**Background**

Integrators equip exhibition halls, company lobbies and research rooms with machines that greet people, gesture and hand things over. They need a full-size humanoid robot with two legs, two arms and five-finger hands, which they program for one customer's site. It should look finished, in blue.

**Goals**

- Stands between 1.5 and 1.9 m tall, and passes an 800 mm door with its arms hanging.
- Weighs 55 kg with its battery.
- Stands on either leg with the knee bent 45°, and walks on level floors.
- Knees bend at least 120° and elbows at least 100°; the arms reach overhead.
- Each hand holds 2 kg with the elbow bent.
- Gives an hour's demonstration on one charge.

**Constraints**

- 48 V supply, to suit the integrators' chargers.
- A latching emergency stop in reach from behind takes the power from every joint. Releasing it starts nothing (ISO 13850).
- It is started and parked hanging from the site's hoist, which has two shackles with pins up to 12 mm.
- It carries two of the integrators' depth cameras, one at eye height and one at the belly. Each is 90 × 25 × 25 mm, with M3 threads 45 mm apart in its back and in its underside.
- Used indoors in dry rooms.
- Integrators tune it with the covers off. A battery or a hand is exchanged on site with hand tools.
- 30 robots a year. This is a premium product: ability and service come before price, but the volume must bear any tooling.
- The maker is a robotics firm with machining, sheet-metal, welding, printing, electronics and paint shops. Outside suppliers do casting, forging, moulding, grinding, heat treatment and plating, and catalogue parts are at hand.

The designer's answer:

**1. What one leg has to hold**

I size for the mass that I expect. Head 0.8, trunk 13.5 and pelvis 6.7 kg, and on each side arm 5.3, hip and thigh 11, shin 3.3 and foot 1.1, make 62.4 kg (an estimate). On one leg:

- Knee at 45°, with the shin leaning by half of that: (62.4 − 4.4) × 9.81 × 0.425 × sin 22.5° = 93 N·m. Walking at 1.5 times that asks 139.
- Hip roll, with the trunk 158 mm and the free leg 316 mm to the side: 9.81 × (31.6 × 0.158 + 15.4 × 0.316) = 97 N·m.
- Elbow, with 2 kg in the palm: 2 × 9.81 × 0.335 = 6.6 N·m, plus forearm and hand.

**2. A skeleton that runs bare**

Covers that carry load would save pieces, but the robot must run without them. So a metal skeleton holds all 24 joint drives, and the covers do no more than guide some cables. Pelvis frame and legs are mainly 7075 aluminium, trunk and arms mainly 6061.

**3. Twenty-four joints from three drive sizes**

Six axes a leg, five an arm, waist and neck make 24. One size for all would be simplest to stock. But the bought parts of a large drive weigh 1.65 kg, against 0.64 in a medium and 0.41 in a small one: 6 × 1.01 + 9 × 1.24 = 17 kg more. So there are three sizes of one design, each with a frameless motor, two planetary stages and a crossed roller output bearing. A rod through the hollow sun shaft brings the output's angle back to the driver, so a joint knows its place at power-on.

| Drive | Across | Ratio | Rated / peak, N·m | Used at |
|---|---|---|---|---|
| Large | 116 mm | 45.6 | 100 / 150 | hips, waist |
| Knee | 116 mm | 72 | 155 / 240 | knees |
| Medium | 82 mm | 36 | 24 / 60 | shoulder pitch and roll, elbows |
| Small | 62 mm | 45.6 | 17 / 48 | ankles, arm twist, wrists, neck |

The plain large drive would leave the knee 7 N·m of its rating when standing and 11 of its peak when walking. The knee therefore gets its own gear set in the same housing: 2.4 × 72 × 0.9 = 155 N·m.

**4. Hips gripped from both ends**

A bracket on the pitch output cradles the roll drive. A fork grips that drive at its output and, on a ball bearing, at its back. A fork on the output alone would put the whole pitch torque on one bearing as a tilting moment. Over the 67 mm between the two bearings, 150 N·m becomes 2.2 kN. The pitch axes fall 25° outward with the pelvis's leaning flanks, so a forward swing needs 1/cos 25° = 1.10 times the speed, but only cos 25° = 0.91 times the torque.

**5. Knee drive out of the knee**

A drive on the knee's axis needs no link, but swings 405 mm below the hip. I place it at 222 mm: 1.77 kg of bought parts × (0.405² − 0.222²) saves 0.20 kg·m² at the hip. Two 45 mm levers and a link carry the motion down. They stand square at mid-range, which allows 135° of bend.

Toward the ends the levers flatten, so the controller tapers the peak to 155 N·m: 155 / (0.045 × sin 22.5°) = 9.0 kN in the link. Link and crank are therefore 42CrMo4 steel. The crank's 15 mm pin is in one piece with it and sees about 150 MPa in bending, before its notch.

**6. Two drives share each ankle**

One small drive on each ankle axis would give pitch only 17 N·m, and would hang its weight at the foot. Instead two drives sit in the shin and push the heel through rods. Together they pitch it with 2 × 17 = 34 N·m; opposed, they roll it with 34 × 42/50 = 28.6. Cranks and heel lever are both 50 mm. The axes share one reach: full roll is free only up to 31° of pitch.

**7. Shoulders inside the trunk**

Shoulder pitch drives outside the trunk would add about 2 × 58 × cos 20° = 109 mm to the width, so they sit inside. The trunk is two 6 mm plates with floor, battery shelf, shoulder plates and top between them. Each cross piece has two dowels in the front plate, one in a hole and one in a slot. The back plate has one pair in all, so it doesn't fight the front.

**8. Hands that come off whole**

Tendons from the forearm would cross a wrist that turns ±90°, and would have to be undone with each hand. So six linear servos live in the hand: one a finger, two for the thumb. A crossed link bends each finger's middle joint, so one servo does both. It gives 80 N × 8 mm × cos 42.5° = 0.47 N·m at the knuckle. A quarter of the 2 kg, hung 34 mm out, asks 0.17.

**9. Power, stop and moving cables**

A 48 V, 15 Ah pack feeds a fuse, a contactor and a board with one fused branch for each limb. The stop button opens the contactor's coil circuit, and the board then waits for a new order. Cables run from plug to plug with slack at every joint that they cross. The loop over each shoulder is 300 mm long, so that the 8 mm cable bends on more than 3.5 times its width. That is tight for a moving cable, so its life has to be tested.

**Making**

- Drive housings, flanges, hubs and covers: turned from bar, then drilled. At 720 drives a year in several variants, castings would need tools and still need every bore turned.
- Pelvis frame, trunk floor and top, shoulder plates, brackets, forks and leg frames: milled, with inside corners rounded for the cutter.
- Front and back plates of pelvis and trunk, battery shelf and head deck: laser-cut sheet, with small holes and threads made in jigs.
- Steel pins and journals: ground, to run in composite bushes.
- Covers and most hand pieces: 47 different ones, printed in PA12 powder and painted. Moulds for 47 shapes can't pay at 30 sets a year. Most cover walls are 2 mm, with the screw bosses printed in.
- Bought: motors, gear sets, bearings, drivers, rod ends, servos, battery, computer, contactor, cameras.

**Assembly and service**

1. Build each drive from its rear; its cover plugs the driver onto the motor's pins.
2. Fit waist and hip pitch drives to the pelvis, then build the trunk on the waist.
3. Add hip brackets, forks and yaw drives, then thighs, shins with their feet, and knee pins.
4. Cover pelvis and trunk, then add arms, hands and head. The forearm's cover goes on before the hand.
5. Cover the legs. Their cables are all plugged and clipped by then.
6. Test the stop and zero the joints.

The battery unplugs behind the left hatch and slides out through the right one, with the right arm swung forward out of its way. A hand comes off with two cover screws, one plug and two wrist screws.

**Check against the brief**

- Height: met, 55 + 425 + 405 + 135 + 677 = 1,697 mm.
- Door: met, about 510 mm over the elbow covers and 610 over the cable loops beside the hips. The elbows must be bent, since straight hanging arms would touch the hips.
- Mass 55 kg: missed, at about 62 kg. The legs alone take 31. Nothing cheap saves 7 kg, so I ask the buyer: will 62 kg do, plus what the hip roll drives and the brakes below add?
- One leg, knee at 45°: missed, for want of margin. The knee holds 93 of its 155 N·m, but hip roll 97 of 100, and that on an estimated mass. The hip roll drives need the knee's gears, motor, driver and output flange, for 155 N·m rated and 240 peak, and their forks the screw holes to match; that adds 0.2 kg. The forearms' way past the hip covers has to be worked out with them. The ankles hold continuously only while the weight is within 34 / (62.4 × 9.81) = 56 mm ahead of them.
- Walking: to be tested. At 1.5 times standing, hip roll asks about 145 of its 150 N·m peak, which the knee's gears, motor and driver would raise to 240. To be tested too is the knee's output bearing, which I estimate at 16 kN against about 21 static.
- Bends: met, knee 135°, elbow 120°, shoulder 180° forward. With an arm raised, the controller holds it outward by shoulder roll, clear of trunk and head. It also keeps a lowered forearm clear of the hip covers, which it could touch as the waist turns.
- Fixed stops: missed. Only the controller holds the joints' ranges. They need fixed stops with buffers just past these, which catch each joint at full speed and under its drive's peak. The stops' places and the buffers' travel have to be worked out.
- 2 kg a hand: met on torque with the elbow bent: the load asks 6.6 of the elbow's 24 N·m, and even the whole arm's 5.3 kg at half the load's reach would add only 8.7. Grip is to be tested. Stretched out level, the load alone takes 11.6 of the shoulder's 24 N·m, and the arm's own weight may use up the rest.
- One hour: to be tested; 720 Wh allows 720 W on average, of which the brakes will take a share to stay open.
- 48 V and both cameras: met, with 13 cells in series, and the cameras' middles 1,607 and 1,272 mm above the floor, on M3 screws 45 mm apart. I ask the buyer whether the chargers end at 13 × 4.2 = 54.6 V, as this pack needs.
- Emergency stop: missed. The button is in reach, 1,353 mm up in the back; it latches, cuts every drive and its release starts nothing, but without brakes a stopped robot sinks unless it is slung. The leg, shoulder, arm twist and elbow drives need spring-applied brakes, those in the arms with a release by hand, so that a stopped arm can be swung clear of a person or the battery; and a timer must cut the power only after a moment to set both feet down, which ISO 13850 allows. The brakes' room and mass have to be worked out. Then the stop has to be tested to the standard, and in mid-step on the hoist.
- Hoist: met if its shackles hang straight above the eyes, 184 mm apart; short slings to a single hook would press on the head. A spreader bar that holds them so has to come with the robot, and be used from the first test on the hoist. The ears leave 92 − 84 = 8 mm beside each eye's middle, so the slings must be under 16 mm thick and the head must face forward. The eyes are 16 mm inside and rated 75 kg each.
- Dry rooms: met; the open back and shins rule out wet ones.
- Finished look, in blue: met, head, trunk, limbs and feet have covers painted blue.
- Running bare: to be tested. No joint needs a cover, but the cable loops at hips and shoulders lose the grommets that guide them, and a forearm's cover comes off only with the hand.
- Exchanging battery or hand: met. Hip roll, shoulder roll and elbow drives are harder to change, because their far bearings are bonded on.
- Price: not costed. No piece needs a mould or die.

The model that follows has no brakes, timer, fixed stops, spreader bar or stronger hip roll drives yet. Its release waits for these and for the buyer's answer on mass.

design.py (build123d, millimetres) builds the pieces and their assembly, and ends with product, the parts list, where each made piece names the folder of its shop programs. Its other words: bodies: what moves as one, the first standing still; joins: how the copies of a body hold; joints: a tree, each at 0 in the pose drawn; loops: pins that close a linkage; couples: gears, screws, belts and cables; cables: drawn only; order: each copy with the way it comes from, and how far; show: about six seconds of the product at work; yearly: how many are made in a year; spec: the ratings, loads, sizes and flows of such a product; drives: what moves each axis; tools: tool points with their payload; balances: it walks, flies, swims or balances. Part 1 of 6:

FILE: design.py
"""Full-size humanoid robot: a machined skeleton with 24 joint drives and two five-finger hands, under painted shells.

x points to the robot's right, y forward, z up. Limb pieces are drawn for the right side, hanging straight, about their own joint.
"""

import math
from bisect import bisect
from collections import namedtuple
from functools import cache
from itertools import accumulate

from build123d import *


# ---------------------------------------------------------------- skeleton
HIP_X = 158  # hip centre from the middle
HIP_SLANT = 25  # the hip pitch axis falls outward
HIP_FACE = 71  # hip centre to the pitch drive's output face
THIGH = 405  # hip centre down to the knee
KNEE_Y = -14  # the knee lies behind the thigh's axis
KNEE_DRIVE_Z = -222
KNEE_LEVER = 45  # crank and shin lever of the knee's parallelogram
KNEE_RANGE = 135  # in the last 14 at each end, where the levers lie flat to the link, the controller tapers the knee's peak torque to the rated one
ANKLE_RANGE, ANKLE_ROLL = (-50, 50), (-20, 20)  # toe down, toe up; each with the other level
SHIN = 425
ANKLE_Z = 55  # ankle centre over the floor
ANKLE_DRIVE_Z = (-150, -245)  # below the knee: the upper drive works the outer rod, the lower the inner
ANKLE_LEVER = 50  # cranks and heel lever
CRANK_RANGE = 52  # the controller keeps each ankle crank within this of level, so pitch and roll share one reach: all the roll up to 31 of pitch, 11 at 42, 2 at 50
ROD_X = 42  # push rods from the shin's middle
WAIST_Z = 135  # waist output face over the hip centres
SHOULDER_X, SHOULDER_Z = 190, 365  # shoulder centre in the torso
SHOULDER_SLANT = 20  # the shoulder pitch axis rises outward
SHOULDER_FACE = 66  # shoulder centre to the pitch drive's output face
UPPER_ARM = 255
FOREARM = 240
NECK_Z = 426  # neck output face in the torso

HIP_POSE = (28, -1, 12)  # pitch, roll, yaw
KNEE_POSE = 47
ARM_POSE = {1: (121, 67, 12, 53, 20), -1: (-19, 19, 10, 54, 0)}  # pitch, roll, twist, elbow, wrist
FINGER_POSE = {1: 3, -1: 20}
THUMB_POSE = {1: (42, 30), -1: (30, 40)}  # swing out from facing the index finger, bend

# ---------------------------------------------------------------- shells
WALL = 2
SEAM = 0.4  # gap between neighbouring shells
# Rows of a rounded rectangle: z, x from, x to, y from, y to, corner radius.
PELVIS_ROWS = [(-37, -65, 65, -68, 68, 8), (-22, -72, 72, -81, 78, 10), (45, -103, 103, -101, 92, 14), (102, -130, 130, -92, 86, 16), (133, -68, 68, -74, 74, 22)]
HIP_COVER_ROWS = [(-86, -64, 64, -64, 64, 62), (-60, -64, 64, -69, 69, 58), (-30, -60, 60, -77, 77, 38), (0, -58, 58, -80, 80, 24), (22, -54, 54, -79, 79, 24), (40, -42, 42, -75, 75, 22), (52, -26, 26, -68, 68, 18), (57, -11, 11, -60, 60, 9)]
THIGH_ROWS = [(-147, -50, 54, -50, 52, 16), (-165, -55, 61, -60, 62, 16), (-190, -57, 64, -70, 71, 15), (-222, -58, 65, -74, 75, 14), (-255, -56, 64, -70, 73, 14), (-290, -52, 59, -63, 67, 14),
              (-325, -47, 50, -62, 59, 13), (-365, -43, 43, -64, 49, 11), (-405, -43, 43, -66, 39, 9), (-428, -43, 43, -61, 33, 8), (-446, -43, 43, -46, 18, 8), (-456, -42, 42, -26, -2, 7)]
SHIN_ROWS = [(-400, -35, 35, -50, 31, 11), (-320, -43, 43, -50, 49, 13), (-240, -48, 48, -50, 60, 15), (-170, -49, 49, -50, 62, 15), (-100, -49, 49, -50, 58, 15), (-50, -47, 47, -50, 48, 15)]
FOOT_ROWS = [(-50, -46, 46, -70, 160, 18), (-36, -46, 46, -70, 160, 18), (-31, -43, 43, -67, 153, 17), (-14, -33, 33, -60, 52, 10)]
FORK_COVER_ROWS = [(-120, -46, 46, -44, 44, 40), (-90, -50, 50, -45, 45, 36), (-55, -52, 52, -44, 44, 27), (-20, -52, 52, -44, 44, 15), (0, -52, 52, -44, 44, 11), (20, -52, 52, -39, 39, 10), (34, -51, 51, -28, 28, 10), (43, -48, 48, -10, 10, 8)]
UPPER_ARM_ROWS = [(-301, -32, 32, -11, 11, 5), (-291, -32, 32, -31, 31, 5), (-275, -32, 32, -43, 43, 5), (-255, -32, 32, -47, 47, 5), (-232, -32, 32, -44, 42, 5), (-206, -32, 32, -41, 31, 12), (-180, -39, 39, -42, 36, 26), (-150, -44, 44, -44, 43, 36), (-121, -45, 45, -45, 45, 41)]
FOREARM_ROWS = [(-239, -30, 30, -30, 30, 28), (-200, -35, 35, -35, 35, 32), (-160, -40, 40, -40, 40, 36), (-121, -43, 43, -42, 42, 38)]
PALM_ROWS = [(-100, -12, 14, -43, 43, 8), (-75, -14, 17, -44, 44, 11), (-48, -16, 19, -41, 43, 13), (-24, -19, 21, -31, 33, 17), (-8, -25, 25, -26, 26, 23), (0, -26, 26, -26, 26, 24)]
COLLAR_ROWS = [(429, -66, 66, -64, 60, 42), (437, -52, 52, -52, 48, 38), (447, -39, 39, -42, 36, 34), (465, -35, 35, -40, 30, 31), (488, -34, 34, -39, 27, 30)]
# Rows of the faceted torso: z, half width, flank from y, flank to y, back y, half width of the back, front y, half width of the front.
TORSO_ROWS = [(1, 76, -74, 74, -84, 46, 86, 40), (28, 84, -75, 75, -94, 54, 98, 48), (135, 141, -80, 80, -110, 102, 115, 84), (255, 143, -80, 80, -114, 106, 120, 92),
              (305, 143, -80, 80, -114, 106, 118, 96), (345, 139, -78, 78, -103, 102, 109, 92), (428, 108, -56, 56, -80, 84, 80, 76)]
TORSO_CORNER = 14
# Rows of the head: z in the torso, half width, y from, y to.
HEAD_ROWS = [(452, 34, -14, 84), (470, 50, -48, 94), (500, 65, -75, 102), (540, 76, -91, 107), (585, 80, -97, 108), (620, 78, -92, 102), (648, 67, -76, 86), (666, 48, -54, 63), (675, 22, -23, 32), (677, 6, -3, 12)]
HEAD_FULLNESS = 2.5  # 2 would be an ellipse
BELLY_LINE = [(52, 264), (98, 250), (124, 152), (139, 131), (160, 131)]  # seam between chest and belly, right half, (x, z)
LOWER_BACK_LINE = [(58, 174), (70, 168), (112, 131), (160, 131)]
BELLY_CREASES = [[(-54, 238), (-44, 216), (44, 216), (54, 238)], [(-108, 118), (-74, 160), (74, 160), (108, 118)]]
COLLAR_TRIM = 2  # the collar's skirt is cut off square this far in, so that it ends in a land and not in a feather edge
COLLAR_TAB = [(24, 400), (46, 440)]
COLLAR_HOLE = 57  # radius of the opening in the torso's top
HATCH = [(65, 178), (73, 294)]  # battery hatch in each flank, front half, (y, z); the pack and its bars pass through
HATCH_GRIP = (72, 16, 212)  # length, height, z
SHOULDER_HOLE = 88
HOOD = [(-70, 384), (-112, 386), (-118, 402), (-84, 423), (-70, 423)]  # vented hood over the stop button, (y, z)
HOOD_X = 86
STOP_WINDOW = [(20, 308), (30, 338), (60, 346), (60, 380)]
STOP_Z, STOP_Y, STOP_PANEL = 333, -97, 4
VENT = (38, 194, 280)  # half width, z from, z to
FAN_Z, GUARD_D, GUARD_Y = 234, 62, -134
BAY = (62, 22, 180, -126)  # half width, z from, z to, y of its rim
BAY_BAR_Z = 62
COIL_X, COIL_Y, COIL_Z = 50, (-105, -115), (37, 170)  # the two leg cables lie side by side round the bay
TIE = (4.8, 1.3, 104)  # width, thickness, z
VISOR_LINE = [(62, 440), (60, 520, 200), (58, 632, 45), (0, 653, 120), (-120, 653)]  # seam between visor and head shell, (y, z)
JAW_LINE = [(-120, 496), (12, 490, 8), (26, 464, 6), (63, 464), (63, 440)]
EAR = ((-2, 594, 29), (10, 550, 15))  # teardrop: two circles (y, z, radius)
EAR_X = (72, 84)
KNEE_CAP_D, KNEE_CAP_X = 94, (43.5, 57)
KNEE_WINDOWS = (120, 92)  # outer and inner window at the knee drive
THIGH_SEAM_X = -34  # the outer shell wraps front and back; the inner one is a lid
THIGH_PANEL = [(22, -408), (25, -300), (31, -232), (27, -205)]
KNEE_GAP_Z = -332  # top of the opening behind the knee
SHIN_EDGE = [(-15, -80), (-15, -240, 300), (-11, -410), (80, -410), (80, -44)]  # what the shin shell covers, (y, z); the rods swing behind it
SHIN_INSET = [(20, -392), (28, -256), (16, -236)]
SHIN_PAD = [(20, -126), (29, -112), (29, -64)]
SHIN_LEDGE = (19, -204, -198)  # across the front, above the inset: half width, z from, z to
SHOULDER_GAP, ELBOW_GAP = 33, 37  # the covers leave this much free on each side of the middle
RELIEF = 1.5  # panels, ribs and rims stand so high on their shells
HIP_BOSS, HIP_BEAD = (33, 81.5), (67, 6)  # flat face on the roll axis: radius, y; bead on the lower rim: radius, height
HIP_KEYHOLE = ((0, -8, 29), (0, -50, 11))
THIGH_RIB = [(17, -398), (18, -292), (8, -278), (8, -222), (4, -216)]
WINDOW_RIM = 12  # round the thigh's inner window
SHOULDER_PAD, ELBOW_PAD = (36, 19, -84), (31, 10, -92)  # radius of the disc; half width and end of the tab below it
FOREARM_PANEL, WRIST_BEAD = (20, -228, -132), (65, 7)  # half width, z from, z to; diameter, height
PELVIS_PANEL = [(26, 47), (74, 100)]
WAIST_CREASE_Z = 92
FLANK_SLOT = (125, -93, 300, 10, 32)  # in the back's right corner: x, y, z, width, height
FOOT_WAIST = (12, 40, 4)  # y, radius, depth
INSTEP_PANEL = [(20, 58), (29, 140)]  # right half, (x, y)
EAR_RIM = 9

# ---------------------------------------------------------------- screws and fits
PITCH = {2: 0.4, 3: 0.5, 4: 0.7, 5: 0.8, 6: 1, 8: 1.25}
CLEARANCE = {2: 2.4, 3: 3.4, 4: 4.5, 5: 5.5, 6: 6.6}
CAP_HEAD = {2: 3.8, 3: 5.5, 4: 7, 5: 8.5, 6: 10}  # ISO 4762; as high as the thread is wide
BUTTON_HEAD = {3: (5.7, 1.65), 4: (7.6, 2.2), 6: (10.5, 3.3)}  # ISO 7380
COUNTERBORE = {2: 4.5, 3: 6.5, 4: 7.5, 5: 9, 6: 11}
SUNK_HEAD = {2: 4.5}  # ISO 10642
LEAD = 0.5  # lead-in chamfer
PLAY = 0.03  # a spigot is this much under its H7 bore
BUSH_GRIP, RACE_GRIP = 0.03, 0.008  # interference of a bush, and of a bearing ring or an m6 dowel
DOWEL_PLAY = 0.03  # a dowel is pressed into one piece; the hole or slot of the other is this much over its size
END_PLAY = 0.2  # of the shin and the ankle's cross between their bushes
RUN = 0.02  # a ground journal is f7, this much under its size
BOND = 0.05  # gap for retaining compound
BOSS_D = 10  # screw bosses in the shells
BALL_BEARINGS = {"688": (8, 16, 5), "6700": (10, 15, 4), "6800": (10, 19, 5), "6801": (12, 21, 5), "6804": (20, 32, 7)}
BUSHES = {12: (14, 9, 20), 15: (17, 9, 23)}  # flanged composite bushes by bore: outside, length, flange
KEYS = {8: (2, 1.2, 1.1), 10: (3, 1.8, 1.4)}  # DIN 6885 by shaft: width and height, depth in the shaft, depth in the hub
KEY_LENGTH = 6
GROMMET = (20, 15, 3, 25, 2)  # hole, bore, wall, flange and its thickness; it is slit, to go round a cable
LEG_CABLE, LIMB_CABLE, TAIL_CABLE, HAND_CABLE = 10, 8, 6, 4  # outside diameters; their make-up is listed above the cables
PEELED = {LEG_CABLE: (4.5, 3), LIMB_CABLE: (3.5, 3)}  # where a cable runs as three leads: diameters of each power core and of the CAN pair
CLIP = (10, 1.2, 8, 5)  # nylon P-clip: width, thickness, from the cable's side to the screw, and on to the end

# ---------------------------------------------------------------- joint drives
# One planetary stage: teeth of its ring and its sun, module, face width, outside of the ring, diameter of its three planet pins.
Stage = namedtuple("Stage", "ring sun module face outside pin")
# Depths count from the output face. bearing: crossed roller bore, outside, width. gear: the output stage, then the motor's. motor: outside, stack, length, stator bore, rotor bore, rim.
# lugs, case, rear, out: thread, bolt circle and angles of the ring gear's screws, the mounting screws, the cover screws and the output screws; seat: depth and thickness of the ring gear's lugs.
# dowel: diameter, length and angles of the output's dowels. spare, pins: angles of the rear holes and of the two dowels for mounting by the back. amps: the driver's peak.
Drive = namedtuple("Drive", "name od length nose shoulder lip bearing gear lugs seat motor shaft case rear spare pins out dowel pilot stub torque rated peak speed amps grams")
LARGE = Drive("Large", 116, 72, 88, 9, 3, (50, 80, 13), (Stage(80, 16, 0.9, 11, 80, 12), Stage(99, 15, 0.5, 6, 55, 8)), (4, 88, range(0, 360, 45)), (23, 6), (100, 15, 27, 75, 62, 2.5), "6800",
              (5, 102, tuple(22.5 + 45 * k for k in range(8))), (4, 108, (22.5, 157.5, 202.5, 337.5)), (67.5, 112.5, 247.5, 292.5), (101, 281), (6, 37, tuple(k * 360 / 7 for k in range(1, 7))), (5, 16, (0,)), 20, ("6804", 1),
              2.4, 100, 150, 300, 25, (505, 177, 157, 113, 240, 320, 75, 12, 55))
MEDIUM = Drive("Medium", 82, 58, 61, 8, 2.5, (30, 55, 10), (Stage(70, 14, 0.7, 6.5, 55, 9), Stage(90, 18, 0.5, 3, 50, 6)), (3, 61, range(0, 360, 60)), (18.5, 3.5), (70, 10, 20, 51, 40, 2), "688",
               (4, 72, (45, 135, 225, 315)), (3, 76, (30, 150, 210, 330)), (), (), (5, 21, (60, 120, 240, 300)), (5, 16, (0, 180)), 10, ("6801", 5), 0.75, 24, 60, 500, 20, (195, 68, 70, 50, 85, 98, 34, 8, 32))
SMALL = Drive("Small", 62, 60, 46, 7, 2.5, (25, 41, 8), (Stage(65, 13, 0.6, 7, 46, 7), Stage(99, 15, 0.4, 3, 46, 6)), (3, 52, range(0, 360, 60)), (21, 3.5), (50, 14, 22, 35, 26, 1.6), "688",
              (3, 56, (45, 135, 225, 315)), (3, 56, (90, 270)), (30, 150, 210, 330), (135, 315), (4, 17, (60, 120, 240, 300)), (4, 16, (0, 180)), 6, None, 0.42, 17, 48, 500, 15, (125, 40, 27, 22, 86, 60, 26, 8, 20))
# The knee's drive is the large one with a stronger gear set of a higher ratio, a faster winding, a stronger driver and more screws in its output
LARGE_KNEE = LARGE._replace(name="Knee", gear=(Stage(72, 12, 1, 14, 80, 14), Stage(130, 14, 0.4, 7, 56, 8)), shaft="6700", out=(6, 38, range(40, 360, 40)),
                            rated=155, peak=240, amps=40, grams=(505, 177, 157, 113, 250, 395, 97, 11, 60))
KNEE_SHARES = ("housing", "output bearing outer ring", "output bearing inner ring", "rotor hub", "encoder rod", "cover")  # with the large drive
DRIVES = (LARGE, LARGE_KNEE, MEDIUM, SMALL)
COVER_H, COVER_FLOOR = 6.5, 2
BOARD_T, BOARD_ROOM = 1.6, 9  # the driver's front lies this far inside the drive's back
PILOT_H = 2
AIR_GAP = 0.6
HUB_FLOOR = 7
GEAR_GAP = 0.3  # between the gears' faces and what lies next to them
NIP = 0.4  # under the ring gear's lugs, so that their screws clamp the bearing's split outer ring and not the housing; the tolerances of ring, housing and gear leave 0.2 to 0.5
CLAMP_GAP = 0.5  # between output flange and carrier, so that the output screws clamp the bearing's inner ring
DOWEL_DEPTH = 11  # of the output's dowels under the output face
ROD_MAGNET, ROTOR_MAGNET = (2, 6, 2), (18, 24, 2)  # ring magnets of the output's and the rotor's encoder: bore, outside, height
MOTOR_PINS = ((2, -4.5), (2, 4.5), (2, 9), (1, -8), (1, -10.5))  # three phases and the thermistor: diameter, and how far round the winding from the stator's key
MOTOR_PIN_LENGTH, MOTOR_SOCKET = 6, (0.8, 4)  # the driver's sprung sockets for them: wall, as a part of the pin's radius, and height
STATOR_KEY = (4, 3, 1.5)  # width, height, and how far it stands out of the housing's mouth
SOCKET_W = 18
PLUG_HOOD = {"Large drive plug": (14, 28, 14), "Drive plug": (11, 22, 11)}  # height, length, thickness
PLUG_TAB, PLUG_BACK = (7, 2.5), 3.1  # the hood's tab for its screw: width, thickness; the hood's back from the socket's middle
FLUTE_R, FLUTE_DEPTH = 12, 3  # cooling flutes of the large housing

# ---------------------------------------------------------------- frames where a shell covers them
PELVIS_Y, PELVIS_PLATE = 60, 4
PELVIS_FLOOR, PELVIS_TOP = (-33, -27), (119, 127)
PELVIS_ROOF = (67, 73)  # inner and outer face, from the hip pitch axis
WAIST_SPIGOT = (54, 6)
WAIST_BOLT, WAIST_DOWEL_X = (10, 50), 48  # the flange's four screws stand in the gap between the hip drives
HIP_CHEEK_Y = 46  # outer faces of the fork
HIP_MOUNT_Z = (-70, -62)
HIP_DOWEL, TORSO_DOWEL = (4, 16), (3, 12)  # half of each stands in either piece
SLOT_W, DOWEL_SLOT = 3.02, 0.5  # the second dowel of a pair stands in a slot: its width, and the room toward the first dowel and away from it
YAW_Z = HIP_MOUNT_Z[0] - LARGE.length
THIGH_X = (27, 35)  # inner and outer face of the thigh's two sides
THIGH_TOP_Z = (-160, -146, -135)  # block, disc, rim
THIGH_POST = (8, 32, -345, -276)  # takes the knee link's thrust from the cheek back to the drive
THIGH_DOWEL = (8, 20, 14)  # diameter, length, depth in the post; it is shut in between post and cheek
KNEE_PIN_D = 15
KNEE_FACE_X = 2
KNEE_CRANK_T, KNEE_LINK_T, KNEE_LINK_W, KNEE_EYE = 9, 8.8, 10, 14
PIN_ROOT = 1  # fillet at the root of the crank's pin
KNEE_SLOT = (-18, -7, -62)  # the link's slot in the shin: x from, x to, z of its end
KNEE_WASHER = (6.4, 18, 1.6)  # ISO 7093 M6
SHIN_X, SHIN_RING = 24, 35
ANKLE_FACE_X, ANKLE_CRANK_T = 25, 8
CROSS = (34, 14, 25)  # barrel diameter, half length of the barrel, end of the journals
ANKLE_PIN_D = 12
PIN_HEAD, PIN_GROOVE = (4, 2), (2, 5)  # of the ankle's and the link's pin: how much larger or smaller than the pin, and how long
ROD_D, ROD_END = 8, (18, 24, 7, 36)  # rod end: ball, eye, eye width, centre to the shank's end
ROD_BALL, ROD_THREAD = (8, 12, 14), 16  # bore, diameter and distance of the ball's faces; depth of the shank's thread
ROD_WASHER = (8, 16, 2)  # DIN 1440, hardened
ROD_BOLT_HEAD, ROD_BOLT_THREAD = (13, 4), 8.5  # flats, height; length
ROD_LOCK, ROD_NUT = (13, 4, 8), (13, 6.8, 8)  # ISO 4035 and ISO 4032 M8: flats, height, thread
RELIEF_M8 = (6.2, 2)  # behind the thread: diameter, width
ROD_EYE = 10  # radius of the cranks' tips and of the heel's ears
FOOT_PLATE_Z = (-50, -40)
FOOT_X, FOOT_Y = 43, (-67, 157)
FOOT_POCKETS = [(3, 34, 38, 92), (3, 31, 96, 151), (21, 36, -20, 32)]  # x from, x to, y from, y to
TORSO_Y, TORSO_PLATE = 62, 6  # inner faces and thickness of the front and back plate
TORSO_OUTLINE = [(68, 0), (72, 28), (132, 140), (132, 330), (119, 376), (78, 425)]
SHELF_Z = (183, 189)
BATTERY = (132, -62, 59, 80)  # half length, y from, y to, height
BATTERY_NOTCH = (-88, 24, 36)  # room for the plug and two fingers at its left end: x, half width, height
BATTERY_POLES = {"plus": (7, 7), "minus": (-7, 6)}  # y and diameter of each pin; they can't be swapped
BATTERY_FACE = (-16, 14)  # y of the on and off button and of the charging socket on its right end
BATTERY_BAR = (228, 250, 3)  # z from, z to, thickness
EYE_X = 92
ARM_CHEEK = (34, 41)  # inner and outer face
ARM_BRIDGE_Z = (-64, -56)
ARM_GROOVE = (2, 0.1)  # the bridge is let into both cheeks: depth, play
TWIST_Z = ARM_BRIDGE_Z[0] - SMALL.length
POST_BORE, FOREARM_POST_D, NECK_POST_D = 25, 33, 30
NECK_FLANGE = (38, 12)  # takes the deck's screws: diameter, height
WRIST_SOCKET = 14
DECK_Z, DECK_X = (568, 574), 70
CAMERA = (90, 25, 25, 45)  # width, depth, height, spacing of its M3 holes
HEAD_CAMERA_Y, CHEST_CAMERA = 81, (90, 252)  # back of each camera
POWER_BOARD = (100, 92, 120, 8)  # width, height, z of its middle, stand-off
# Sockets and studs of the power board: x, y, height of the mouth or the lug.
POWER_SOCKETS = {"coil": (-50, 30, 4), "left arm": (-50, 16.5, 4), "battery": (-50, 3.5, 4), "contactor": (-42.5, -11, 8), "ground": (-42.5, -28, 8),
                 "stop": (50, 31, 4), "right arm": (50, 16.5, 4), "neck": (50, 0.5, 3), "waist": (50, -14.2, 3), "brake": (50, -28.9, 3),
                 "left leg": (0, -46, 4), "right leg": (18, -46, 4), "computer": (0, 39.5, 10)}
CAN_SOCKETS = {"left leg": (-21, -41), "right leg": (-13, -41), "left arm": (-27, 24.5), "right arm": (27, 24.5), "waist": (22.8, -6.8), "neck": (27.8, 8)}
CAN_TAIL = (2, 7, 17)  # a CAN pair leaves its cable by the board: diameter, height of its plug and of its arch
POWER_PEGS = (("battery", "stop"), 4.7)  # these sockets have a peg, so far in from the mouth
COMPUTER = (100, 22, 86)

# ---------------------------------------------------------------- hands
KNUCKLE, KNUCKLE_Y = (4, -110), (31.5, 10.5, -10.5, -31.5)  # x and z of the fingers' axis, y of each finger
FINGERS = ("index", "middle", "ring", "little")
DIGIT_RANGE = 85
ROOT_BONE = 34
PHALANGES = {"Long finger": (23, 16), "Short finger": (16, 12), "Thumb tip": (20, 14)}  # the two bones beyond the last joint
TIP_BEND, FINGER_R, FINGER_W = 20, (9.5, 8.5, 7, 6), (17, 16, 14)
FINGER_TONGUE, THUMB_W = 10, 19
HAND_PLAY = 0.3  # beside what moves
PIN_PLAY = (0.2, 0.1)  # of a pin in a printed hole that turns on it; in a metal eye, or in the hole that it is bonded in
HAND_ROD = 84  # three rods go through the palm and all four fingers
LINK_LEVER, LINK_EYE, LINK_T = 5.5, 2.4, 2  # the crossed link, which bends a finger's middle joint as far as its knuckle
SERVO = (12, 40, 4)  # square of the case; from its anchor pin to its nose, and to its tail
SERVO_ROD = (3.5, 24, 4)  # diameter, length, width of its eye
SERVO_RATING = (80, 105, 17)  # N rated, N peak, mm a second
SERVO_LEVER, SERVO_ANCHOR = 8, (-7, 0, 52)  # from the joint that it works
THUMB_ROOT = (-3, 31, -38)
THUMB_JOINT, THUMB_LEAN = (51, 47), 25  # out from the root, and on toward the fingers
HAND_BOARD = (30, -94, -74, 6)  # half width, z from, z to, x of the floor that it lies on
HAND_BACK = (33, -97, -47)  # the cover over it: half width, z from, z to
HAND_SOCKETS = {"index": 26.5, "thumb": 18.5, "middle": 10.5, "arm": 0, "ring": -10.5, "thumb swing": -18.5, "little": -26.5}  # y of each, along the controller's upper edge
HAND_PLUGS = {"Hand plug": (10, 4, 7), "Servo plug": (5.5, 3, 7)}  # width, thickness, length; half of it goes in
HAND_SOCKET_H, LEAD_Z = 5, -58  # height of the sockets; where the fingers' leads come through the floor


# ================================================================ modelling helpers
X, Y, Z = Vector(1, 0, 0), Vector(0, 1, 0), Vector(0, 0, 1)
CUT, KEEP = Mode.SUBTRACT, Mode.INTERSECT
FAR = 400  # longer than any piece is wide
SIDES = (1, -1)


def polar(radius, degrees):
    return radius * math.cos(math.radians(degrees)), radius * math.sin(math.radians(degrees))


def at(origin, z_dir=Z, x_dir=None):
    return Plane(origin=origin, z_dir=z_dir, x_dir=x_dir).location


def sided(place, side):
    """The place itself on the right side, its mirror image on the left."""
    plane = Plane(place)
    return at(*((side * v.X, v.Y, v.Z) for v in (plane.origin, plane.z_dir, plane.x_dir)))


def mirrored(right):
    with BuildPart() as left:
        add(right)
        mirror(about=Plane.YZ, mode=Mode.REPLACE)
    return left.part


def symmetric(half):
    """The corners of an outline from those of its right half."""
    return [*half, *((-p[0], *p[1:]) for p in reversed(half))]


def outline(corners, radius=0):
    """A face through corners (x, y) or (x, y, radius), each rounded."""
    points, edges, ends = [Vector(c[0], c[1]) for c in corners], [], []
    for k, corner in enumerate(points):
        r = corners[k][2] if len(corners[k]) > 2 else radius
        back, on = (points[k - 1] - corner).normalized(), (points[(k + 1) % len(points)] - corner).normalized()
        half = math.acos(back.dot(on)) / 2
        ends.append((corner + back * (r / math.tan(half)), corner + (back + on).normalized() * (r / math.sin(half) - r), corner + on * (r / math.tan(half))))
    for k, (a, m, b) in enumerate(ends):
        if (b - a).length > 1e-6:
            edges.append(Edge.make_three_point_arc(a, m, b))
        if (ends[(k + 1) % len(ends)][0] - b).length > 1e-6:
            edges.append(Edge.make_line(b, ends[(k + 1) % len(ends)][0]))
    return Face(Wire(edges))


def oblong(x0, x1, y0, y1, radius=0):
    return outline([(x0, y0), (x1, y0), (x1, y1), (x0, y1)], radius)


def disc(x, y, radius):
    return Face(Wire.make_circle(radius, Plane((x, y, 0))))


def belted(*circles):
    """The face inside a belt laid round circles (x, y, radius), listed anticlockwise; it passes outside one of negative radius."""
    edges, spans = [], []
    for (x0, y0, r0), (x1, y1, r1) in zip(circles, (*circles[1:], circles[0])):
        spans.append(math.degrees(math.atan2(y1 - y0, x1 - x0) - math.acos((r0 - r1) / math.hypot(x1 - x0, y1 - y0))))
    for k, (x, y, r) in enumerate(circles):
        turn = (spans[k] - spans[k - 1]) % 360 - 360 * (r < 0)
        a, m, b = (Vector(x, y) + Vector(polar(r, spans[k - 1] + turn * t)) for t in (0, 0.5, 1))
        x1, y1, r1 = circles[(k + 1) % len(circles)]
        edges += [Edge.make_three_point_arc(a, m, b), Edge.make_line(b, Vector(x1, y1) + Vector(polar(r1, spans[k])))]
    return Face(Wire(edges))


def prism(face, axis, start, end):
    """A face drawn in (y, z), (x, z) or (x, y), run along the axis X, Y or Z."""
    plane = Plane.YZ if axis == X else Plane.XZ if axis == Y else Plane.XY
    return Solid.extrude(face.moved(Pos(axis * start) * plane.location), axis * (end - start))


def pad(face, axis, start, end, mode=Mode.ADD):
    """Extrudes a sketch, or several, into the piece that is being built."""
    add([prism(f, axis, start, end) for f in (face if isinstance(face, list) else [face])], mode=mode)


def turned(profile):
    """Revolves corners (diameter, z) about z into the piece that is being built."""
    revolve(outline([(d / 2, z) for d, z in profile]).moved(Plane.XZ.location), Axis.Z)


def holes(places, *steps):
    """The room of a stepped hole at each place; steps: its corners (diameter, z) from the mouth down."""
    section = outline([(0, steps[0][1]), *((d / 2, z) for d, z in steps), (0, steps[-1][1])])
    hole = Solid.revolve(section.moved(Plane.XZ.location), 360, Axis.Z)
    return [hole.moved(p) for p in places]


def cut(*rooms):
    add([solid for room in rooms for solid in (room if isinstance(room, list) else [room])], mode=CUT)


def drill(places, diameter, depth, above=0, mode=CUT):
    """A hole at each place, from 'above' over it to 'depth' under it."""
    add(holes(places, (diameter, above), (diameter, -depth)), mode=mode)


def seat(place, diameter, depth):
    """A bore with a lead-in at its mouth."""
    cut(holes([place], (diameter + 2 * LEAD, 0), (diameter, -LEAD), (diameter, -depth)))


def blind_seat(place, diameter, depth):
    """Reamed so deep; the drill goes on for the reamer's lead."""
    seat(place, diameter, depth)
    drill([place], diameter - (0.4 if diameter > 6 else 0.2), depth + 2)


def pointed_seat(place, diameter, depth):
    """For a small dowel in a plate's edge; it ends in the drill's point."""
    cut(holes([place], (diameter + 2 * LEAD, 0), (diameter, -LEAD), (diameter, -depth), (0.2, -depth - 0.3 * diameter)))


def circle_of(place, diameter, angles, z=0):
    return [place * Pos(*polar(diameter / 2, a), z) for a in angles]


# ---------------------------------------------------------------- sculpted bodies
def even(rows, count):
    """Rows at even steps, on curves that pass through the given ones and never overshoot them."""
    steps = [math.hypot(b[0] - a[0], max(abs(v - u) for u, v in zip(a[1:5], b[1:5]))) for a, b in zip(rows, rows[1:])]
    rates = [[(v - u) / h for u, v in zip(a, b)] for a, b, h in zip(rows, rows[1:], steps)]
    slopes = [rates[0], *([2 * p * q / (p + q) if p * q > 0 else 0 for p, q in zip(a, b)] for a, b in zip(rates, rates[1:])), rates[-1]]
    out = []
    for i in range(count):
        s, k = i * sum(steps) / (count - 1), 0
        while k < len(steps) - 1 and s > steps[k]:
            s, k = s - steps[k], k + 1
        t, h = s / steps[k], steps[k]
        out.append([(1 + 2 * t) * (1 - t) ** 2 * a + t * (1 - t) ** 2 * h * p + t * t * (3 - 2 * t) * b + t * t * (t - 1) * h * q for a, b, p, q in zip(rows[k], rows[k + 1], slopes[k], slopes[k + 1])])
    return out


def sunk(rows, wall, ends):
    """The rows of the room inside a wall; ends: how far the first and the last row move inward (negative leaves that end open)."""
    out = []
    for k, row in enumerate(rows):
        a, b = rows[max(k - 1, 0)], rows[min(k + 1, len(rows) - 1)]
        sides = [row[i] + (1 if i % 2 else -1) * wall * min(math.hypot(1, (b[i] - a[i]) / (b[0] - a[0])), 1.7) for i in range(1, 5)]
        out.append([row[0], *sides, *(min(max(r - wall, 1.5), (sides[1] - sides[0]) / 2 - 1, (sides[3] - sides[2]) / 2 - 1) for r in row[5:])])
    way = math.copysign(1, rows[-1][0] - rows[0][0])
    out[0][0] += way * ends[0]
    out[-1][0] -= way * ends[1]
    return out


def body(rows, wall=0, ends=(-1, -1), faceted=False):
    """A solid lofted along z through rounded rectangles; with a wall, the room inside it."""
    rows = sunk(rows, wall, ends) if wall else rows
    rows = rows if faceted else even(rows, 2 * len(rows))
    return Solid.make_loft([oblong(*r[1:]).outer_wire().moved(Pos(0, 0, r[0])) for r in rows], ruled=faceted)


def oval(z, x0, x1, y0, y1):
    """A section of the head: a full ellipse, as a right and a left spline."""
    turns = [k * math.pi / 200 for k in range(201)]
    full = lambda v: math.copysign(abs(v) ** (2 / HEAD_FULLNESS), v)
    fine = [Vector(x1 * full(round(math.sin(t), 9)), (y0 + y1) / 2 - (y1 - y0) / 2 * full(math.cos(t)), z) for t in turns]
    run = [0, *accumulate((b - a).length for a, b in zip(fine, fine[1:]))]
    spots = [(bisect(run, s := run[-1] * k / 10) - 1, s) for k in range(1, 10)]
    points = [fine[0], *(fine[i] + (fine[i + 1] - fine[i]) * ((s - run[i]) / (run[i + 1] - run[i])) for i, s in spots), fine[-1]]
    right = Edge.make_spline(points, [X * (run[-1] / 10), X * (-run[-1] / 10)], parameters=list(range(11)), scale=False)
    return Wire([right, right.mirror(Plane.YZ)])


@cache
def head_body(wall=0):
    rows = [(z, -w, w, y0, y1) for z, w, y0, y1 in HEAD_ROWS]
    if wall:
        rows = sunk(rows[:-1], wall, (-1, wall))
    return Solid.make_loft([oval(*r) for r in even(rows, 18)])


@cache
def torso_body(wall=0):
    """The faceted trunk; with a wall, the room inside it, open below. A negative wall gives a body that much larger."""
    sections = []
    for k, (z, w, rear, fore, back, wb, front, wf) in enumerate(TORSO_ROWS):
        z += -wall if k == len(TORSO_ROWS) - 1 else -abs(wall) * (k == 0)
        t = wall * 1.1
        corners = symmetric([(wb - t / 3, back + t), (w - t, rear + t / 3), (w - t, fore - t / 3), (wf - t / 3, front - t)])
        sections.append(outline(corners, TORSO_CORNER - wall).outer_wire().moved(Pos(0, 0, z)))
    return Solid.make_loft(sections, ruled=True)


# ---------------------------------------------------------------- screws: each place is the seat of a head, with z toward the head; all that go into metal are set with threadlocker
Screws = namedtuple("Screws", "kind size length grip places")


def caps(size, length, grip, places):
    return Screws("Cap screw", size, length, grip, places)


def buttons(size, length, grip, places):
    return Screws("Button screw", size, length, grip, places)


def sunk_screws(size, length, grip, places):
    """Each place is the top of a head."""
    return Screws("Countersunk screw", size, length, grip, places)


def set_screws(size, length, places):
    """Each place is the top of a screw."""
    return Screws("Set screw", size, length, 0, places)


def shell_screws(length, *spots):
    """M3 screws that hold a shell, 6 deep in the frame at each (point, outward direction)."""
    return buttons(3, length, length - 6, [at(p, n) * Pos(0, 0, length - 6) for p, n in spots])


def some(screws, keep):
    return screws._replace(places=[p for p in screws.places if keep(p.position)])


def seen_from(place, screws):
    return screws._replace(places=[place.inverse() * p for p in screws.places])


def together(*sets):
    return sets[0]._replace(places=[p for screws in sets for p in screws.places])


def clear(screws, sink=0):
    """Clearance holes through what the screws clamp, counterbored if the heads are sunk."""
    shank, head = CLEARANCE[screws.size], COUNTERBORE[screws.size]
    mouth = [(top := SUNK_HEAD[screws.size], 0), (shank, (shank - top) / 2)] if screws.kind == "Countersunk screw" else [(shank, 0)]
    cut(holes(screws.places, *([(head, sink), (head, 0)] if sink else []), *mouth, (shank, -screws.grip)))


def thread_depth(screws):
    return math.ceil(screws.length - screws.grip + 1.5 * PITCH[screws.size])


def tapped(screws, through=0):
    """Tapped holes under the screws: through a wall that thick, or blind with three pitches of core hole beyond the thread."""
    size, pitch, depth = screws.size, PITCH[screws.size], through or thread_depth(screws)
    core = [] if through else [(round(size - pitch, 1), -depth), (round(size - pitch, 1), -depth - math.ceil(3 * pitch))]
    cut(holes([p * Pos(0, 0, -screws.grip) for p in screws.places], (size, 0), (size, -depth), *core))


def blended(faces, radius):
    """Several faces as one, with its inside corners rounded for the cutter."""
    face = faces[0].fuse(*faces[1:]).clean().faces()[0]
    hollow = [v for v in face.vertices() if sum(face.is_inside(Vector(v) + Vector(polar(0.5, a))) for a in range(5, 360, 15)) > 13]
    return face.fillet_2d(radius, hollow) if hollow else face


def slot(x0, y0, x1, y1, width):
    return belted((x0, y0, width / 2), (x1, y1, width / 2))


# ================================================================ joint drives
# The output face lies on z = 0 and looks up, the socket points along +x.
def is_large(d):
    return d.od == LARGE.od


def drive_piece(d, part):
    return f"{(LARGE if d is LARGE_KNEE and part in KNEE_SHARES else d).name} {part}"


def stations(d):
    """Depths of the gear set's front, the ledge behind its lugs, the stator stack, the driver board and the housing's rear face."""
    return d.lip + d.bearing[2], sum(d.seat), d.length - BOARD_ROOM - 1 - (d.motor[2] + d.motor[1]) / 2, d.length - BOARD_ROOM, d.length - COVER_H

def gear_stations(d):
    """Depths at which these end, each with its gap: the output carrier's plate, its planets, the first carrier's plate, its planets."""
    return list(accumulate((length + GEAR_GAP for length in (d.lip, d.gear[0].face, d.lip - 1, d.gear[1].face)), initial=stations(d)[0]))[1:]


def stage_ratio(stage):
    return 1 + stage.ring / stage.sun


def hub_end(d):
    return stations(d)[3] - 3


def rotor_bearings(d):
    """Depths of the front and the back of the rotor's two bearings."""
    end = hub_end(d) - HUB_FLOOR - 0.5
    return end - 2 * BALL_BEARINGS[d.shaft][2], end


def flange_t(d):
    return d.lip + (4 if is_large(d) else 3)


def board_d(d):
    return d.motor[0] + (2 if is_large(d) else 1)


def case_screws(d, place):
    """Through a mounting plate as thick as the nose is long, into the housing's shoulder."""
    size, circle, angles = d.case
    return caps(size, {5: 12, 4: 10, 3: 8}[size], d.shoulder - 1 - size, circle_of(place, circle, angles, -1 - size))


def out_screws(d, place, grip):
    """Through a link and the output flange into the planet carrier."""
    size, circle, angles = d.out
    length = max(n for n in (16, 20, 25) if n <= grip + d.lip + d.bearing[2] + 2)
    return caps(size, length, grip, circle_of(place, circle, angles, grip))


def cover_screws(d):
    size, circle, angles = d.rear
    return caps(size, 10, COVER_H - size, [p * Rot(180, 0, 0) for p in circle_of(Pos(), circle, angles, size - d.length)])


def ring_screws(d):
    """From behind, through the ring gear's lugs into the housing."""
    size, circle, angles = d.lugs
    return caps(size, {4: 12, 3: 8}[size], d.seat[1], [p * Rot(180, 0, 0) for p in circle_of(Pos(), circle, angles, -sum(d.seat))])


def lugs(d, play=0):
    """The ring gear's lugs, or the key seats in which they lie."""
    size, circle, angles = d.lugs
    return [slot(*polar(d.gear[0].outside / 2 - size, a), *polar(circle / 2, a), 2 * size - play) for a in angles]


def stator_key(d, play=0):
    """The tongue on the stator's rear winding, or its seat in the housing. It lies opposite the socket, and brings the motor's pins in line with the driver."""
    if d is SMALL:  # in the small housing the seat of a ring gear's lug runs through this place
        size, circle, _ = d.lugs
        return slot(size - d.motor[0] / 2, 0, GEAR_GAP - circle / 2, 0, 2 * size - play)
    width, _, out = STATOR_KEY
    return slot(width - d.motor[0] / 2, 0, (width - board_d(d)) / 2 - out + play / 2, 0, width - play)


def motor_pins(d):
    """Diameter, x and y of each pin; they stand on the middle of the winding."""
    od, _, _, bore, _, rim = d.motor
    radius = (bore + 2.6 + od - 2 * rim) / 4
    return [(size, *polar(radius, 180 + math.degrees(along / radius))) for size, along in MOTOR_PINS]


def board_screws(d):
    """Through the cover into the driver's three posts."""
    return sunk_screws(2, 6, COVER_FLOOR, [p * Rot(180, 0, 0) for p in circle_of(Pos(), board_d(d) - 14, (60, 180, 300), -d.length)])


def plug_name(d):
    return "Large drive plug" if is_large(d) else "Drive plug"


def socket_mouth(d):
    return Pos(d.od / 2, 0, 3.2 - d.length)


def plug_screw(name):
    """Through the hood's tab into the housing, as seen from the socket's mouth. The large plug's tab lies in a flute."""
    (width, t), sunk = PLUG_TAB, FLUTE_DEPTH * (name == plug_name(LARGE))
    return buttons(3, 10 if sunk else 8, t + sunk, [at((t, 0, PLUG_HOOD[name][2] - PLUG_BACK + width / 2), X)])


def out_dowels(d, place):
    return circle_of(place, d.out[1], d.dowel[2])


def back_dowel(d):
    """Diameter and length of the dowels in a drive's back, and their depth in the housing."""
    return (4, 20, 7) if d is LARGE else (3, 16, 5)


def back_dowels(d, place, depth):
    """Their places at that depth, with z toward the back."""
    return [p * Rot(180, 0, 0) for p in circle_of(place, d.rear[1], d.pins, -depth)]


def back_screws(d, place):
    """Through a plate 8 thick and the cover into the housing, for a drive that hangs by its back."""
    size, circle, _ = d.rear
    return caps(size, 25 if d is LARGE else 20, 8 + COVER_H, [p * Rot(180, 0, 0) for p in circle_of(place, circle, d.spare, -d.length - 8)])


def back_slot(d, place):
    """The width of the slot for the second of those dowels, and the middles of both its ends; it points to the first."""
    first, second = (spot.position for spot in back_dowels(d, place, d.length))
    along = (second - first).normalized() * DOWEL_SLOT
    return back_dowel(d)[0] + DOWEL_PLAY, (second - along, second + along)


def back_mount(d, place):
    """The screw holes, the dowel hole and the dowel slot of the level plate from which a drive hangs."""
    width, (a, b) = back_slot(d, place)
    clear(back_screws(d, place)._replace(grip=8))
    seat(back_dowels(d, place, d.length)[0] * Rot(180, 0, 0), width, 8)
    mouth, bore = (slot(a.X, a.Y, b.X, b.Y, width + 2 * lead) for lead in (LEAD, 0))
    pad(bore, Z, a.Z, a.Z + 8, CUT)
    cut(Solid.make_loft([face.outer_wire().moved(Pos(0, 0, z)) for face, z in ((mouth, a.Z), (bore, a.Z + LEAD))], ruled=True))


def drive_mount(d, place):
    """The pilot bore and the sunk screw holes that take a drive's nose."""
    seat(place * Pos(0, 0, -d.shoulder) * Rot(180, 0, 0), d.nose, d.shoulder - 1)
    clear(case_screws(d, place), d.case[0])


def output_mount(d, place, grip, thickness):
    """The pilot bore, dowel holes and sunk screw holes by which a link sits on an output flange."""
    under = place * Rot(180, 0, 0)
    seat(under, d.pilot, thickness)
    for spot in out_dowels(d, under):
        seat(spot, d.dowel[0] + DOWEL_PLAY, thickness)
    clear(out_screws(d, place, grip), thickness - grip)


FLUTES = [polar(LARGE.od / 2 - FLUTE_DEPTH + FLUTE_R, 45 * k) for k in range(8)]


def housing_profile(d):
    front, ledge, stack, board, rear = stations(d)
    nose, stator, coils, lip, mouth = d.nose - PLAY, d.motor[0] + BOND, d.motor[0] - round(d.motor[5]), d.bearing[1] - 2 * d.lip, board_d(d)
    race, ring = d.bearing[1] - RACE_GRIP, d.gear[0].outside
    bore = [(ring + LEAD, -ledge), (ring, 1 - ledge), (ring, LEAD - front), (race + LEAD, LEAD - front), (race, 1 + LEAD - front)] if ring > d.bearing[1] else [(ring + LEAD, -ledge), (race, 1 - ledge)]
    return [(lip, -1), (nose - 2 * LEAD, -1), (nose, -1 - LEAD), (nose, -d.shoulder), (d.od - 2 * LEAD, -d.shoulder), (d.od, -d.shoulder - LEAD), (d.od, -rear), (mouth + 0.6, -rear), (mouth, 0.3 - rear), (mouth, 1 - board),
            (stator + 0.3, 1 - board), (stator, 1.5 - board), (stator, -stack), (coils, -stack), (coils, -ledge), *bore, (race, -d.lip), (lip, -d.lip)]


@cache
def housing(d):
    with BuildPart() as part:
        turned(housing_profile(d))
        pad(lugs(d), Z, -d.length, NIP - d.seat[0], CUT)
        if d is not SMALL:
            pad(stator_key(d), Z, -d.length, STATOR_KEY[1] + 1 + GEAR_GAP - stations(d)[3], CUT)
        for screws in (case_screws(d, Pos()), cover_screws(d), ring_screws(d)):
            tapped(screws)
        if d.spare:
            tapped(back_screws(d, Pos()))
        for spot in back_dowels(d, Pos(), stations(d)[4]):
            blind_seat(spot, *back_dowel(d)[::2])
        lock = plug_screw(plug_name(d))
        drill([socket_mouth(d) * lock.places[0] * Pos(0, 0, -lock.grip)], lock.size, 7, above=1)
        if d is LARGE:
            pad([disc(x, y, FLUTE_R) for x, y in FLUTES], Z, -d.length, 0, CUT)
    return part.part


def flange_profile(d):
    bore, t, pilot = d.bearing[0] + RACE_GRIP, flange_t(d), d.pilot - PLAY
    collar = d.bearing[0] + 2 * d.lip
    return [(0, PILOT_H), (pilot - 2 * LEAD, PILOT_H), (pilot, PILOT_H - LEAD), (pilot, 0), (collar - 2 * LEAD, 0), (collar, -LEAD), (collar, -d.lip), (bore, -d.lip), (bore, LEAD - t), (bore - 2 * LEAD, -t), (0, -t)]


@cache
def flange(d):
    with BuildPart() as part:
        turned(flange_profile(d))
        drill(circle_of(Pos(), *d.out[1:]), CLEARANCE[d.out[0]], flange_t(d))
        drill(out_dowels(d, Pos()), d.dowel[0], flange_t(d))
    return part.part


def hub_profile(d):
    seat_d, shaft, cup, spigot = d.motor[4] - BOND, BALL_BEARINGS[d.shaft][0] + BOND, d.motor[4] - 4, ROTOR_MAGNET[0] - BOND
    rear, collar = hub_end(d), stations(d)[2] - 2
    return [(cup, 1.5 - collar), (d.motor[4] + 3, 1.5 - collar), (d.motor[4] + 3, -collar), (seat_d, -collar), (seat_d, 1 + LEAD - rear), (seat_d - 2 * LEAD, 1 - rear), (spigot, 1 - rear), (spigot, 0.3 - rear), (spigot - 0.6, -rear),
            (shaft, -rear), (shaft, HUB_FLOOR - LEAD - rear), (shaft + 2 * LEAD, HUB_FLOOR - rear), (cup, HUB_FLOOR - rear)]


def keyway(d):
    """The width of the rotor's key, and the radii of its floor in the shaft and of its roof in the hub."""
    shaft = BALL_BEARINGS[d.shaft][0]
    width, below, above = KEYS[shaft]
    return width, shaft / 2 - below, shaft / 2 + above


@cache
def hub(d):
    """Keyed to the sun shaft, and bonded so that it has no backlash."""
    width, _, roof = keyway(d)
    with BuildPart() as part:
        turned(hub_profile(d))
        pad(oblong(0, roof, -width / 2, width / 2), Z, -d.length, 0, CUT)
        if d is LARGE:  # the floor is drilled out to six spokes
            drill(circle_of(Pos(), 40, range(30, 360, 60)), 16, d.length)
    return part.part


def cover_profile(d, stub):
    """The stub carries a fork's far bearing. No anvil reaches its back, so it is a slip fit in the inner ring and is set with retaining compound."""
    board, rear = stations(d)[3:]
    spigot, edge, back = board_d(d) - PLAY, 3 if d is LARGE else 1, [(0, -d.length)]
    end = board + BOARD_T + 0.5
    if stub:
        (bore, _, width), root = BALL_BEARINGS[d.stub[0]], d.length + d.stub[1]
        back = [(bore + 3, -d.length), (bore + 3, -root), (bore - PLAY, -root), (bore - PLAY, LEAD - root - width), (bore - 2 * LEAD, -root - width), (0, -root - width)]
    return [(0, COVER_FLOOR - d.length), (board_d(d) - 4, COVER_FLOOR - d.length), (board_d(d) - 4, -end), (spigot, -end), (spigot, -rear), (d.od, -rear), (d.od, edge - d.length), (d.od - 2 * edge, -d.length), *back]


@cache
def cover(d, stub=False):
    screws, size = cover_screws(d), d.rear[0]
    with BuildPart() as part:
        turned(cover_profile(d, stub))
        pad(oblong(board_d(d) / 2 - 9, d.od, -SOCKET_W / 2 - 0.5, SOCKET_W / 2 + 0.5, 3.5), Z, -d.length, 0, CUT)  # notch for the socket
        pad([slot(*polar(d.rear[1] / 2, a), *polar(d.od, a), COUNTERBORE[size] + 0.5 * (size - 3)) for a in d.rear[2]], Z, -d.length, size - d.length, CUT)  # room for the heads
        clear(screws)
        clear(board_screws(d))
        if d.spare and not stub:
            clear(back_screws(d, Pos()))
            drill(back_dowels(d, Pos(), d.length), CLEARANCE[back_dowel(d)[0]], COVER_H)  # the spigot locates the cover, and the dowels pass clear
    return part.part


@cache
def roller_ring(d, outer):
    """One ring of the crossed roller bearing; the rollers are the ridge on the inner one."""
    bore, od, width = d.bearing
    pitch, middle, h = (bore + od) / 2, -d.lip - width / 2, width / 5
    face = pitch + (0.5 if outer else -0.5)
    rim = od if outer else bore
    with BuildPart() as part:
        turned([(rim, -d.lip), (face, -d.lip), (face, middle + h), (face + 2 * h, middle), (face, middle - h), (face, -d.lip - width), (rim, -d.lip - width)])
    return part.part


# The gears are case-hardened and drawn without teeth, to their pitch circles; the small suns have a profile shift. At the peak torque no tooth root sees more than 700 MPa, and no planet pin more than 160.
@cache
def gear_case(d):
    """The ring gears of both stages, with the boss for the rotor's bearings. Its lugs key it to the housing, and its face is the output bearing's presser."""
    front, (plate, middle, _, floor), (step, end) = stations(d)[0], gear_stations(d), rotor_bearings(d)
    (wide, narrow), (big, small) = (s.outside - PLAY for s in d.gear), (s.ring * s.module for s in d.gear)
    od, face = BALL_BEARINGS[d.shaft][1], min(big, d.bearing[1] - 2 * d.lip)
    wall = d.lip - 0.5
    shoulder = [(wide, -middle), (wide - 2 * wall, -middle - wall)] if d is LARGE_KNEE else [(wide, -middle - wall)]  # the knee's is chamfered to clear the winding
    neck = [*shoulder, (narrow, -middle - wall)] if narrow < wide else []
    presser = [(big, GEAR_GAP - plate), (face, GEAR_GAP - plate)] if face < big else []
    with BuildPart() as part:
        turned([(face, -front), (wide - 2 * LEAD, -front), (wide, -front - LEAD), *neck, (narrow, -floor - 1.5), (od + 3.5, -floor - 1.5), (od + 3.5, -end), (od - RACE_GRIP, -end), (od - RACE_GRIP, -step), (od - 2, -step), (od - 2, -floor),
                (small, -floor), (small, -middle), (big, -middle), *presser])
        pad([lug - disc(0, 0, wide / 2 - 1) for lug in lugs(d, PLAY)], Z, -sum(d.seat), -d.seat[0])
        clear(ring_screws(d))
    return part.part


def planets(stage, front):
    """Three planets whose fronts lie at that depth, and their pins."""
    for a in (30, 150, 270):
        x, y = polar((stage.ring + stage.sun) * stage.module / 4, a)
        pad(disc(x, y, stage.pin / 2), Z, -front - 1, GEAR_GAP - front)
        pad(disc(x, y, (stage.ring - stage.sun) * stage.module / 4 - GEAR_GAP), Z, -front - stage.face, -front)


def carrier_d(stage):
    return (stage.ring + stage.sun) * stage.module / 2 + stage.pin + 2


@cache
def gear_carrier(d):
    """The output carrier with its planets; the encoder's rod is bonded into its middle."""
    front, plate, bore, nose = stations(d)[0], gear_stations(d)[0] - GEAR_GAP, d.bearing[0], flange_t(d) + CLAMP_GAP
    collar, rim = bore + 2 * d.lip, carrier_d(d.gear[0])
    with BuildPart() as part:
        turned([(ROD_MAGNET[0] + BOND, -nose), (bore - 2 * LEAD, -nose), (bore + RACE_GRIP, -nose - LEAD), (bore + RACE_GRIP, -front), (collar, -front), (rim, -front - LEAD), (rim, -plate), (ROD_MAGNET[0] + BOND, -plate)])
        planets(d.gear[0], plate + GEAR_GAP)
        drill(circle_of(Pos(), *d.out[1:], -nose), d.out[0], plate - nose)
        drill(out_dowels(d, Pos()), d.dowel[0] + DOWEL_PLAY, DOWEL_DEPTH)
    return part.part


@cache
def gear_first_carrier(d):
    """The carrier of the motor's stage with its planets; it is the output stage's sun as well."""
    (start, middle, plate, _), bore, sun, rim = gear_stations(d), ROD_MAGNET[0] + 0.1, d.gear[0].sun * d.gear[0].module, carrier_d(d.gear[1])
    with BuildPart() as part:
        turned([(bore, -start), (sun, -start), (sun, -middle), (rim, -middle), (rim, GEAR_GAP - plate), (bore, GEAR_GAP - plate)])
        planets(d.gear[1], plate)
    return part.part


@cache
def gear_sun(d):
    """Hollow, for the encoder's rod. No anvil reaches it inside the gear set, so it is a slip fit in its bearings and is set with retaining compound."""
    (start, floor), step, end = gear_stations(d)[2:], rotor_bearings(d)[0], hub_end(d)
    shaft, sun, bore = BALL_BEARINGS[d.shaft][0], d.gear[1].sun * d.gear[1].module, ROD_MAGNET[0] + 0.4
    with BuildPart() as part:
        turned([(bore, -start), (sun, -start), (sun, -floor), (shaft + 2, -floor), (shaft + 2, -step), (shaft - PLAY, -step), (shaft - PLAY, LEAD - end), (shaft - 2 * LEAD, -end), (bore, -end)])
        width, floor, _ = keyway(d)
        pad(oblong(floor, shaft, -width / 2, width / 2), Z, -end, LEAD + KEY_LENGTH - end, CUT)
    return part.part


def encoder_rod(d):
    """Depth of its rear end and its length. It carries the output's angle back to the driver, so that a joint knows where it stands when the power comes on."""
    end = stations(d)[3] - 0.5
    return end, math.floor(end - flange_t(d) - CLAMP_GAP)


@cache
def stator(d):
    """Its winding is potted, and ends in five pins that plug into the driver as the cover goes on: no lead lies loose in the drive."""
    od, stack, length, bore, _, rim = d.motor
    top, coil = -stations(d)[2], (length - stack) / 2
    low, outer, inner = top - stack, od - 2 * rim, bore + 2.6
    with BuildPart() as part:
        turned([(bore, top), (inner, top), (inner + 2, top + coil), (outer - 2, top + coil), (outer, top), (od, top), (od, low), (outer, low), (outer - 2, low - coil), (inner + 2, low - coil), (inner, low), (bore, low)])
        pad(stator_key(d, 2 * PLAY), Z, low - coil, low - coil + STATOR_KEY[1])
        for size, x, y in motor_pins(d):
            add(dowel(size, MOTOR_PIN_LENGTH + 1).moved(Pos(x, y, low - coil - MOTOR_PIN_LENGTH)))
    return part.part


@cache
def rotor(d):
    top, outer = 2 - stations(d)[2], d.motor[3] - 2 * AIR_GAP
    with BuildPart() as part:
        turned([(d.motor[4], top), (outer, top), (outer, top - d.motor[1] - 4), (d.motor[4], top - d.motor[1] - 4)])
    return part.part


@cache
def driver(d):
    """The servo driver: the rotor's encoder chip in front; behind, the output's on the axis, three tapped posts, capacitors, the bridge under its gap pads, the sockets for the motor's pins, and the keyed socket for power and bus."""
    board, rear = stations(d)[3:]
    under, r, floor, screws = -board - BOARD_T, board_d(d) / 2, COVER_FLOOR - d.length, board_screws(d)
    with BuildPart() as part:
        pad(disc(0, 0, r - 0.3), Z, under, -board)
        pad(oblong(-2, 2, -2, 2).moved(Pos(sum(ROTOR_MAGNET[:2]) / 4, 0)), Z, -board, 1 - board)
        pad(oblong(-2.5, 2.5, -2.5, 2.5), Z, under - 1.5, under)
        pad([oblong(-2.5, 2.5, -3, 3).moved(Rot(0, 0, s * a) * Pos(r - 8, 0)) for s in SIDES for a in (85, 110, 135)] + [disc(p.position.X, p.position.Y, 2) for p in screws.places], Z, floor, under)
        drill([p * Pos(0, 0, -screws.grip) for p in screws.places], screws.size, thread_depth(screws))
        pad([disc(*polar(r - 10, s * 36), 3.2) for s in SIDES], Z, under - 4.5, under)
        for size, x, y in motor_pins(d):
            pad(disc(x, y, size / 2 * (1 + MOTOR_SOCKET[0])), Z, under - MOTOR_SOCKET[1], under)
            seat(Pos(x, y, -board), size, BOARD_T + MOTOR_SOCKET[1])
        pad(oblong(r - 5.5, r - 2.5, -SOCKET_W / 2, SOCKET_W / 2), Z, -d.length, under)
        pad(oblong(r - 5.5, d.od / 2, -SOCKET_W / 2, SOCKET_W / 2), Z, -d.length, -rear - 0.2)
        pad(plug_key(d.length - 3.2), X, d.od / 2 - 5, d.od / 2, CUT)
    return part.part


def plug_key(depth):
    return outline([(-7, -depth - 2), (7, -depth - 2), (7, -depth + 0.5), (5.5, -depth + 2), (-7, -depth + 2)])


def drive_plug(name):
    """The cable that arrives and the one that goes on are spliced and potted in its hood, so its contacts carry this drive's current only.

    The hood is screwed to the housing: it is the cables' clamp, and no pull reaches the socket. Its origin is the socket's mouth.
    """
    (height, length, thickness), (width, t), lock = PLUG_HOOD[name], PLUG_TAB, plug_screw(name)
    front, tab = thickness - PLUG_BACK, oblong(t - lock.grip, t, -width / 2, width / 2)
    with BuildPart() as part:
        pad(oblong(0, height, -length / 2, length / 2, 1.5), Z, -PLUG_BACK, front)
        pad(plug_key(0), X, -5, 0)
        pad((tab & disc(FLUTE_R - FLUTE_DEPTH, 0, FLUTE_R)).faces()[0] if lock.grip > t else tab, Z, front, front + width)
        clear(lock)
    return part.part


# ================================================================ standard parts
@cache
def screw(kind, size, length):
    """ISO 4762, ISO 7380, ISO 10642 or ISO 4026, with its hexagon socket."""
    tip = [(0, -length), (size * 0.76, -length), (size, size * 0.12 - length), (size, 0)]
    if kind == "Cap screw":
        head, high = CAP_HEAD[size], size
        crown, socket, floor = [(head, 0), (head, high * 0.9), (head * 0.9, high)], 0.47, high * 0.45
    elif kind == "Button screw":
        head, high = BUTTON_HEAD[size]
        crown, socket, floor = [(head, 0), (head, high * 0.2), (head * 0.8, high * 0.65), (head * 0.45, high)], 0.37, high * 0.45
    elif kind == "Countersunk screw":
        tip[-1] = size, (size - SUNK_HEAD[size]) / 2
        high, crown, socket, floor = 0, [(SUNK_HEAD[size], 0)], 0.37, -0.4 * size
    else:
        high, crown, socket, floor = 0, [], 0.29, -0.7 * size
    with BuildPart() as part:
        turned([*tip, *crown, (0, high)])
        pad(outline([polar(size * socket, 60 * k) for k in range(6)]), Z, floor, high, CUT)
    return part.part


def key(width):
    """It lies along z, on x = 0."""
    with BuildPart() as part:
        pad(oblong(0, width, -width / 2, width / 2), Z, 0, KEY_LENGTH)
    return part.part


def make_grommet():
    """The wall's outer face lies on z = 0."""
    hole, bore, wall, rim, lip = GROMMET
    with BuildPart() as part:
        turned([(bore, lip - 0.4), (bore + 0.8, lip), (rim - 1.6, lip), (rim, lip - 0.8), (rim, 0), (hole, 0), (hole, -wall), (rim, -wall), (rim, 0.8 - wall - lip), (rim - 1.6, -wall - lip), (bore + 0.8, -wall - lip), (bore, 0.4 - wall - lip)])
    return part.part


def clip_screw(d, place):
    """A clip's place lies under its cable, which runs along y; the screw stands toward +x."""
    grip = 2 * CLIP[1] + 0.2
    return buttons(4, 8, grip, [place * Pos(d / 2 + CLIP[2], 0, grip)])


def in_clip(d, place, along=0):
    return (place * Pos(0, along, d / 2 + CLIP[1])).position
